Visit note: contract screening laboratory, sample storage group

They need a disposable 96-well deepwell plate to store, mix and spin liquid samples. Robots and multichannel pipettes fill it. Volume is 1,000,000 plates a year.

**Capacity.** 1,000 µL working volume per well, with the liquid at least 5 mm below the brim. A pipette tip must reach nearly all of the sample. Plates are often only partly filled, so a full well may stand beside an empty one.

**Fit.** Standard ANSI/SLAS footprint of 127.76 × 85.48 mm ±0.25, flange 6.10 mm high, wells on the 9 mm grid, centred. Their loose lids fit plate tops of 122.5 to 124.5 by 80.5 to 82.3 mm. Overall height 50 mm at most, for their storage racks. Empty mass 120 g at most, because the rotor's load limit counts it.

**Closing.** Film is heat-sealed with about 250 N on the whole plate. Plug mats will be made to suit.

**Spin.** Their centrifuge runs to 6,000 × g. The plate stands on a flat carrier in a close-fitting bucket, 1 mL of water in every well.

**Handling.** Robot jaws press on the long sides with up to 15 N and want a flat band 25 mm high. Plates are stacked both open and with mats on. No well bottom may touch the mouths or the mat below. Staff must see at a glance which way round a plate sits.

**Marking.** Each plate gets a permanent laser code on a flat white area on top, at least 5 × 50 mm. It has to survive ethanol wiping and the autoclave. Nothing added for the marking may touch the samples.

**Environment.** Freezer at −80 °C, heating to 90 °C, empty autoclaving at 121 °C for 20 minutes. Samples are in water, ethanol or DMSO.

---

**What the spin asks**

The centrifuge sets the structure. At 6,000 × g one gram weighs 58.9 N. With 96 g of water and a plate of about 108 g, the load is 204 × 58.9 = 12.0 kN. The sealing platen's 250 N and the jaws' 15 N are small beside that.

**Round or square wells**

On a 9 mm pitch, square wells with shared 0.8 mm walls would be 8.2 mm wide. One millilitre would stand only 15 mm deep, so the plate could be low. But with a full well beside an empty one, the flat wall bends. Halfway down the liquid, where the floor helps little, it carries 0.44 MPa. As a clamped strip it sees 0.44 × 8.2² / (2 × 0.8²) = 23 MPa, and polypropylene yields at about 33 MPa, which leaves little margin for long spins. Corners also draw liquid up.

A round tube carries the pressure as hoop tension. I leave 0.5 mm between neighbouring rims, which makes them 8.5 mm outside, and with 0.8 mm walls the bore is 6.9 mm at the top. It tapers 1° a side to leave its mould pin, and ends in a rounded cone where a tip can collect the last liquid. The bore is 41.8 mm deep. Its tapered length holds about 1,180 µL and the cone 45 µL, so 1,225 µL to the brim. One millilitre then stands about 6 mm below it. At the shoulder the pressure is 1.9 MPa and the hoop stress 1.9 × 2.78 / 0.8 = 6.6 MPa.

With a 1 mm floor, and the well bottom 1.3 mm above the base, the plate is 44.1 mm high.

**Where the 12 kN goes**

The wells hang from a 1 mm deck inside a skirt, which steps out to the standard flange. If the flange carried everything, its 426 mm perimeter would take 28 N/mm. The skirt stands about 1.7 mm inside the flange, so a plain strip 1.8 mm thick would see 28 × 1.7 / (1.8² / 6) = 88 MPa. That is far past yield. A 1.5 mm wall would have 31% less bending section still.

The other extreme is to stand all the wells on the carrier from the start, bottoms level with the flange. In a stack they would then sit on the mouths below.

I choose between the two. Each well ends in a flat land 2.6 mm across, 1.3 mm above the base. In normal use only the flange touches the nest. Under spin the field sinks 1.3 mm and the inner wells stand on the carrier. I estimate that they take between a quarter and a little under half of the load; this is still to be tested. Skirt, ledge and flange are 1.8 mm thick, and the flange is an unbroken ring braced by twelve ribs. As a plain strip it would still see 44 to 66 MPa from its own share, which is past yield. How much the ring and ribs take off is still to be worked out.

**Webs that suit both the load and the mould**

The tubes almost touch under the deck: the gap is 0.56 mm. Mould steel that thin and that deep would not last. So I fill the narrow part with webs along every row and column, 1.07 mm thick under the deck and 0.6 to 0.85 mm at the lower edge. Along the rows they reach down to arches at 16.5 mm above the base. Along the columns the arches rise to 30 mm, where the gap is 1 mm and the steel is thick enough. The shallow column webs also let the field bend across its width and settle on the carrier.

From the outer wells to the skirt the webs are 1 mm thick at the lower edge. They back the long walls every 9 mm. If a jaw bears on a 10 mm high patch in one bay, 15 N gives 15 × 9 / 8 = 17 N·mm, or about 3 MPa in the 1.8 mm wall.

**Stacking in a millimetre**

Twelve of these webs run on down to the flange as stacking ribs, four on each long side and two on each short side. Their feet are 0.7 mm above the base, so the flange drops 0.7 mm over the plate below. The well bottoms then clear the rims by 0.3 mm. A nest 1 mm deep would use up that gap.

Inboard of each foot the rib rises to 1.1 mm. That part passes 0.1 mm over bare rims, and on a mat it lands before the wells do, leaving them 0.2 mm clear. The lowest 0.7 mm of the flange is thinned to 1.5 mm, which opens it to 124.76 × 82.48 mm, enough for the largest top their lids fit. My own skirt is 122.9 × 80.9 mm at the top, inside the lid range.

**A white surface that stays away from the samples**

A label or ink has to survive ethanol, −80 °C and the autoclave. A laser additive in the whole plate would touch the samples. So the plate has two pieces: a natural polypropylene body with the wells, and a white polypropylene border with the additive.

The border is a frame 1.5 mm thick that fills the gap between deck and skirt. It is 5.8 mm wide at the short ends, which gives room for the code, and 2.8 mm along the long sides. A raised edge of the deck, 0.6 mm wide, separates it from the well field. The skirt has a 6.5 mm bevel at the corner beside well H12, and a leg of the border, 1.1 mm thick, runs down it. The white stripe shows the orientation.

The rims stand 0.3 mm above the border and 0.8 mm above the deck, so film touches them first. Each mouth is eased to 7.2 mm for mat plugs. That leaves a 16 mm² sealing ring, and 250 N over 96 rings is 0.16 MPa.

**Material and moulding**

Polypropylene withstands water, ethanol and DMSO, and keeps its shape at 121 °C when unloaded. Polystyrene is clearer but softens near 100 °C. Both pieces use the same base resin, so they fuse without glue or clips.

At a million a year both are injection moulded, the border as a second shot on the body. The body needs one straight pull, with 1° of draft on wells and skirt and 0.5° on flange, webs and ribs. Eight hot-runner gates feed it through well lands, twelve wells each, away from rims and flange. The border's gate sits in a dimple 0.5 mm deep near well H1, so its pip stays below film and lid. Nothing is bought in.

The order is: mould the body; open the room for the border and inject it; strip the plate off the pins; mill the body's gate stubs flush, since those lands bear on the carrier; then mark, leak-test and bag.

**Check against the brief**

The model that follows doesn't yet have the change named under the spin, and the plate can't be released without it.

- Volume: met. 1,225 µL to the brim, 1 mL about 6 mm below it.
- Tip access: to be tested. The bore is open and the cone rounded, but the residue is still to be measured.
- Footprint, flange height and grid: met at nominal size. Moulded tolerance is to be gauged.
- Lid fit: met, 122.9 × 80.9 mm.
- Height: met, 44.1 mm. Mass: met, about 108 g.
- Heat sealing: 0.16 MPa on the rims; weld quality to be tested.
- Spin at 6,000 × g: not met with a safe margin, and to be tested, with a leak test. This is the limit of the plate. I expect a small permanent set at the rib toes and the lower corners of the outer webs, and stress there is well above a cautious third of yield. Creep in long runs is not covered. A plate that gives way would unbalance the rotor, so the toes and corners must be thickened and rounded until a full plate holds its longest run with a safe margin. The ledge between skirt and flange must be thickened too, unless the sum with ring and ribs brings it well below yield. The wells must still settle on the carrier, or the flange would carry the whole 12 kN, and only 12 g of mass is left. On a slippery carrier without close walls the long sides would spread.
- Gripping: met. About 37 mm of the wall is flat, and from 15.5 mm above the base upwards the webs back it, which leaves room for the 25 mm band at about 3 MPa.
- Stacking: clearance met at nominal size, 0.3 mm open and 0.2 mm on a mat; flatness is to be gauged, on new plates and on spun ones, since any set from the spin lowers the wells. The nest is shallow, and on a mat the flange no longer overlaps, so only friction holds the stack sideways. That stays open: the mats, still to be drawn, need an edge that locates the plate above. Deeper nesting would need higher wells, which would not reach the carrier under spin.
- Orientation: met by eye. The bevel stops above the flange, so a plain nest still accepts a plate turned round.
- Marking area: met, 5.8 mm wide and over 50 mm long. Code durability is to be tested.
- Samples free of additive: met, the border stays outside the deck's raised edge.
- Temperature: 90 °C and the solvents suit the resin. Flatness after the autoclave and knocks at −80 °C, where polypropylene is brittle, are to be tested.

design.py (build123d, millimetres) builds the pieces and their assembly, and ends with product, the parts list, where each made piece names the folder of its shop programs. Its other words: bodies: what moves as one, the first standing still; joins: how the copies of a body hold; order: each copy with the way it comes from, and how far; carries: the load of its use; yearly: how many are made in a year; spec: the ratings, loads, sizes and flows of such a product.

FILE: design.py
"""96-well deepwell plate, 1000 uL: a clear PP body and a laser-markable PP border, moulded in two shots."""
from functools import cache
from math import radians, sqrt, tan

from build123d import *


# Flange: ANSI/SLAS 1 footprint, ANSI/SLAS 3 medium height
LENGTH, WIDTH, FLANGE_H, CORNER_R = 127.76, 85.48, 6.1, 2.2
HEIGHT = 44.1  # to the sealing rims
RIM_PROUD = 0.3  # over the border

# Skirt, sized where it stands on the flange
SKIRT_L, SKIRT_W, SKIRT_TOP = 124.2, 82.2, HEIGHT - RIM_PROUD
BEVEL = 6.5  # orientation corner beside well H12
EDGE_R = 0.4
WALL, INNER_R = 1.8, 1  # of skirt, ledge and flange alike
FOOT_WALL = 1.5  # below the rib feet, so that the flange takes the top of any SBS plate
DRAFT, FINE_DRAFT = 1, 0.5  # fine on flange, webs and ribs

# Wells: ANSI/SLAS 4 grid; 1200 uL to the brim
COLUMNS, ROWS, PITCH = 12, 8, 9
BORE, WELL_WALL = 6.9, 0.8  # the wall below the rim
SHOULDER_Z = 5.5  # where the rounded cone begins
# Each cone ends in a flat land for a gate or vent; under spin the lands settle on the carrier and relieve webs and flange
WELL_BOTTOM, LAND_D, WELL_FLOOR = 1.3, 2.6, 1
LEAD_IN, LEAD_IN_DEPTH = 0.15, 0.5  # eases a mat's plugs in and leaves the rim its sealing face

# Deck, sunk between the rims, with a raised edge against the border
DECK_MARGIN, DECK_R, DECK_EDGE, DECK_TOP = 5.3, 2, 0.6, 43.3
DECK_UNDER = 42.3

# Webs run along every row and column, from skirt to skirt
WEB_T, WEB_BOTTOM = 0.6, 15.5  # at the lower edge
OUTER_WEB_T = 1  # from the outer wells to the skirt
# Between wells they end in arches. Those of the columns rise until the mould's steel is 1 thick, so that the field can settle
ARCH_W, ROW_ARCH_Z, COLUMN_ARCH_Z = 1.8, 16.5, 30

# Stacking ribs: their feet stand on the border of the plate below
RIB_T, RIB_PITCH, RIBS_LONG, RIBS_SHORT = 1, 3 * PITCH, 4, 2  # thickness at the foot
RIB_FOOT_Z, RIB_HEEL_Z = 0.7, 6.5
RIB_TOE_L, RIB_TOE_T = 0.9, 1.4  # broader where it bears on the flange
RIB_SOLE_Z = 1.1  # passes over bare rims, and stands on a sealing mat before the wells do

# Border, inside the skirt's top edge, with a leg down the bevel
SKIRT_EDGE, LEG_WRAP = 0.8, 1.1
LEG_T = 1.1
DIMPLE_D, DIMPLE_DEPTH = 3, 0.5  # keeps the gate's pip under film and lid

FIELD_L, FIELD_W = (COLUMNS - 1) * PITCH, (ROWS - 1) * PITCH
DECK_L, DECK_W = FIELD_L + 2 * DECK_MARGIN, FIELD_W + 2 * DECK_MARGIN
DIMPLE_AT = (-DECK_L / 2 - DIMPLE_D, -DECK_W / 2)  # in the corner beside well H1, clear of the rib feet in a stack


def lean(height, angle=DRAFT):
    return height * tan(radians(angle))


def skirt_outline(z, inset=0, bevel_inset=0):
    """The skirt's outline at height z, set in by inset, and at the bevel by bevel_inset more."""
    inset += lean(z - FLANGE_H)
    x, y = SKIRT_L / 2 - inset, SKIRT_W / 2 - inset
    cut = BEVEL - inset * (2 - sqrt(2)) + bevel_inset * sqrt(2)
    with BuildSketch(Plane.XY.offset(z)) as outline:
        Polygon((-x, -y), (x - cut, -y), (x, cut - y), (x, y), (-x, y), align=None)
        fillet(outline.vertices(), max(CORNER_R - inset, INNER_R))
    return outline.sketch


@cache
def housing(inset=0):
    """Flange and skirt as one solid; with an inset, the room inside them."""
    ledge, top = FLANGE_H - inset, DECK_UNDER if inset else SKIRT_TOP
    with BuildPart() as solid:
        with BuildSketch():
            RectangleRounded(LENGTH - 2 * inset, WIDTH - 2 * inset, max(CORNER_R - inset, INNER_R))
        extrude(amount=ledge, taper=FINE_DRAFT)
        extrude(skirt_outline(ledge, inset, LEG_T if inset else 0), amount=top - ledge, taper=DRAFT)
        _, step, roof = solid.faces().filter_by(Plane.XY).sort_by(Axis.Z)
        fillet(step.edges() if inset else step.outer_wire().edges() + roof.edges(), EDGE_R)
        if inset > FOOT_WALL:
            with BuildSketch():
                RectangleRounded(LENGTH - 2 * FOOT_WALL, WIDTH - 2 * FOOT_WALL, CORNER_R - FOOT_WALL)
            extrude(amount=RIB_FOOT_Z, taper=FINE_DRAFT)
    return solid.part


def well(inset=0):
    """One well as a solid; with its wall as inset, the bore and its lead-in."""
    top, tip = BORE / 2 + WELL_WALL - inset, WELL_BOTTOM + (WELL_FLOOR if inset else 0)
    r, blend = top - lean(HEIGHT - SHOULDER_Z), (SHOULDER_Z - tip) / 2
    knee = (r - lean(blend, 2 * DRAFT), SHOULDER_Z - blend)
    with BuildPart() as solid:
        with BuildSketch(Plane.XZ):
            with BuildLine():
                # Rounded cone, blending into the wall
                if inset:
                    cone = Bezier((0, tip), (r / 3, tip), knee, (r, SHOULDER_Z))
                    Polyline(cone @ 1, (top - lean(LEAD_IN_DEPTH), HEIGHT - LEAD_IN_DEPTH), (top + LEAD_IN, HEIGHT), (0, HEIGHT), (0, tip))
                else:
                    cone = Bezier((LAND_D / 2, tip), knee, (r, SHOULDER_Z))
                    Polyline(cone @ 1, (top, HEIGHT), (0, HEIGHT), (0, tip), cone @ 0)
            make_face()
        revolve(axis=Axis.Z)
    return solid.part


def blade(length, thickness, bottom):
    """A wall along x that hangs from the underside of the deck and tapers to this thickness."""
    with BuildPart() as solid:
        with BuildSketch(Plane.YZ), Locations((0, DECK_UNDER)):
            root = thickness + 2 * lean(DECK_UNDER - bottom, FINE_DRAFT)
            Trapezoid(root, DECK_UNDER - bottom, 90 - FINE_DRAFT, rotation=180, align=(Align.CENTER, Align.MIN))
        extrude(amount=length / 2, both=True)
    return solid.part


def web(span, wells, arch_z):
    """The web along x through a line of wells, arched between them and thicker at both ends."""
    field = (wells - 1) * PITCH
    with BuildPart() as solid:
        add(blade(field, WEB_T, WEB_BOTTOM))
        with GridLocations((span + field) / 2, 0, 2, 1):
            add(blade((span - field) / 2, OUTER_WEB_T, WEB_BOTTOM))
        with BuildSketch(Plane.XZ), Locations((0, WEB_BOTTOM)), GridLocations(PITCH, 0, wells - 1, 1):
            SlotOverall(2 * (arch_z - WEB_BOTTOM), ARCH_W, rotation=90)
        extrude(amount=WEB_T, both=True, mode=Mode.SUBTRACT)
    return solid.part


def rib_pair(span, field):
    """Two opposite stacking ribs along x, each from an outer well to the flange."""
    mouth, deck, end = (field + BORE) / 2, field / 2 + DECK_MARGIN, span / 2
    heel, foot = mouth - WELL_WALL, deck + RIB_SOLE_Z - RIB_FOOT_Z
    with BuildPart() as ribs:
        add(blade(span, RIB_T, 0))
        with BuildSketch(Plane.XY.offset(FLANGE_H)), GridLocations(span - 2 * WALL, 0, 2, 1):
            Rectangle(2 * RIB_TOE_L, RIB_TOE_T)
        extrude(amount=-FLANGE_H, taper=FINE_DRAFT)
        with BuildSketch(Plane.XZ):
            Polygon((heel, RIB_HEEL_Z), (mouth, RIB_SOLE_Z), (deck, RIB_SOLE_Z), (foot, RIB_FOOT_Z), (end, RIB_FOOT_Z), (end, HEIGHT), (heel, HEIGHT), align=None)
            mirror(about=Plane.YZ)
        extrude(amount=WALL, both=True, mode=Mode.INTERSECT)
    return ribs.part


@cache
def border_room():
    """What the first shot leaves free for the second."""
    x, y = SKIRT_L / 2, -SKIRT_W / 2
    reach, land = BEVEL + LEG_WRAP, LEG_T * sqrt(2) - LEG_WRAP
    with BuildPart() as frame:
        with BuildSketch(Plane.XY.offset(DECK_UNDER)):
            add(skirt_outline(SKIRT_TOP, SKIRT_EDGE))
            RectangleRounded(DECK_L, DECK_W, DECK_R, mode=Mode.SUBTRACT)
        extrude(amount=SKIRT_TOP - DECK_UNDER)
        draft(frame.faces().filter_by(Plane.XY, reverse=True), Plane.XY.offset(SKIRT_TOP), -DRAFT)
    with BuildPart() as border:
        # Leg, let into the bevel and ending square on both walls
        with BuildSketch(Plane.XY.offset(FLANGE_H)):
            Polygon((x - reach, y + land), (x - reach, y - WALL), (x + WALL, y - WALL), (x + WALL, y + reach), (x - land, y + reach), align=None)
        extrude(amount=SKIRT_TOP - FLANGE_H)
        draft(border.faces().filter_by(Plane.XY, reverse=True), Plane.XY.offset(FLANGE_H), -DRAFT)
        add(housing(), mode=Mode.INTERSECT)
        add(frame.part)
    return border.part


def make_border():
    with BuildPart() as border:
        add(border_room())
        with BuildSketch(Plane.XY.offset(SKIRT_TOP)), Locations(DIMPLE_AT):
            Circle(DIMPLE_D / 2)
        extrude(amount=-DIMPLE_DEPTH, taper=45, mode=Mode.SUBTRACT)
    return border.part


@cache
def make_body():
    with BuildPart() as body:
        # Webs and stacking ribs, ending within the skirt's wall
        with GridLocations(0, PITCH, 1, ROWS):
            add(web(LENGTH, COLUMNS, ROW_ARCH_Z))
        with GridLocations(PITCH, 0, COLUMNS, 1):
            add(web(WIDTH, ROWS, COLUMN_ARCH_Z), rotation=(0, 0, 90))
        with GridLocations(0, RIB_PITCH, 1, RIBS_SHORT):
            add(rib_pair(LENGTH, FIELD_L))
        with GridLocations(RIB_PITCH, 0, RIBS_LONG, 1):
            add(rib_pair(WIDTH, FIELD_W), rotation=(0, 0, 90))
        add(housing(WALL / 2), mode=Mode.INTERSECT)
        # Flange, skirt and deck, less the room that the second shot fills
        add(housing() - housing(WALL) - border_room())
        with BuildSketch(Plane.XY.offset(SKIRT_TOP)):
            RectangleRounded(DECK_L - 2 * DECK_EDGE, DECK_W - 2 * DECK_EDGE, DECK_R - DECK_EDGE)
        extrude(amount=DECK_TOP - SKIRT_TOP, taper=DRAFT, mode=Mode.SUBTRACT)
        # Wells; their tops stand proud as sealing rims
        with GridLocations(PITCH, PITCH, COLUMNS, ROWS):
            add(well(), rotation=(0, 0, 60))
            add(well(WELL_WALL), mode=Mode.SUBTRACT)
    return body.part


if __name__ == "__main__":
    assembly = Compound(children=[
        Location() * make_body(),  # Body-1
        Location() * make_border(),  # Border-1
    ])

GRAMS, SAMPLE_GRAMS, RCF = 108, COLUMNS * ROWS, 6000  # the plate; 1 mL of water a well; rated spin
NEWTONS_A_GRAM = 9.81e-3
WEIGHT = round(GRAMS * NEWTONS_A_GRAM, 2)
SIDE = [0, -SKIRT_W / 2 + lean(HEIGHT / 2 - FLANGE_H), HEIGHT / 2]  # middle of the front wall
RIM = [-FIELD_L / 2, -FIELD_W / 2 - (BORE + WELL_WALL) / 2, HEIGHT]  # of well H1


def act(name, mate, at, by, curve, source="worked", **more):
    return {"act": name, "mate": mate, "from": curve[0][0], "to": curve[-1][0], "grip": "Body-1", "at": at, "by": by, "curve": curve, "source": source, **more}


product = {
    "name": "96-well deepwell plate, 1000 uL",
    "yearly": 1000000,
    "pieces": {
        "Body": {"folder": "body", "material": "PP medical", "finish": "clear"},  # natural PP is translucent
        "Border": {"folder": "border", "material": "PP medical", "finish": "white plastic"},  # PP with a laser additive that stays out of the wells
    },
    "bodies": {"plate": ["Body-1", "Border-1"]},
    "joins": [["Border-1", "Body-1", "overmould"]],
    "order": [{"put": ["Body-1"]}, {"put": ["Border-1"], "from": [0, 0, 1], "travel": HEIGHT}],  # the border is injected in place
    # Full plate at the rated spin, on a flat carrier: the flange and the lands of the inner wells share the load.
    # It is a limit: rib toes and the outer webs' corners take a small set there
    "carries": [{"on": ["Body-1"], "newtons": round((GRAMS + SAMPLE_GRAMS) * RCF * NEWTONS_A_GRAM, -2)}],
    "spec": {
        "size": [LENGTH, WIDTH, HEIGHT],
        "grams": GRAMS,
        "mates": [["Body-1", "SBS plate"], ["Body-1", "SBS top"], ["Body-1", "wells 96"], ["Body-1", "pitch 9"]],
        "wetted": ["Body-1"],
        "meets": ["water", "ethanol", "DMSO", "autoclave"],
        "range_c": [-86, 121],  # in use to 100; 121 only for 20 min in the autoclave, unloaded
        "celsius": [-86, 100],
        "drop_mm": 900,  # from a bench
        "rcf": RCF,
        "loads": [
            {"on": "Body-1", "newtons": 20, "way": [0, 1, 0], "at": SIDE},  # a gripper's jaw
            {"on": "Body-1", "newtons": 300, "way": [0, 0, -1]},  # a heat sealer's platen on the rims
        ],
        "acts": [
            act("lift", "bench", SIDE, ["weight"], [[0, 0], [0.5, WEIGHT], [20, WEIGHT]]),
            act("plate grip", "gripper", SIDE, ["skirt and webs"], [[0, 0], [0.05, 15]], "usual"),
            act("plate in nest", "SBS nest", SIDE, ["the nest's spring clip"], [[0, 0], [2, 4], [3, 2], [FLANGE_H, 2]], "usual"),
            # In the next four the hand grips the mate, which is sold apart; grip and at say where it meets the plate
            act("pipette", "tip 1000", RIM, ["tip clear in the bore"], [[0, 0], [HEIGHT - WELL_BOTTOM - WELL_FLOOR - 1, 0]], hold="Body-1"),
            act("plate lid", "SBS lid", RIM, ["the lid's weight"], [[0, -0.2], [6.5, -0.2]], "usual", hold="Body-1"),
            act("mat press", "sealing mat", RIM, ["the mat's plugs", "trapped air"], [[0, 0], [1, 30], [3.5, 25], [4, 45]], "usual", hold="Body-1"),
            act("seal peel", "sealing film", RIM, ["adhesive"], [[0, 0], [5, 18], [15, 12], [FIELD_L, 12], [DECK_L, 0]], "usual", hold="Body-1"),
            act("stack", "SBS plate", SIDE, ["weight"], [[0, -WEIGHT], [RIB_FOOT_Z, -WEIGHT]]),
        ],
    },
}
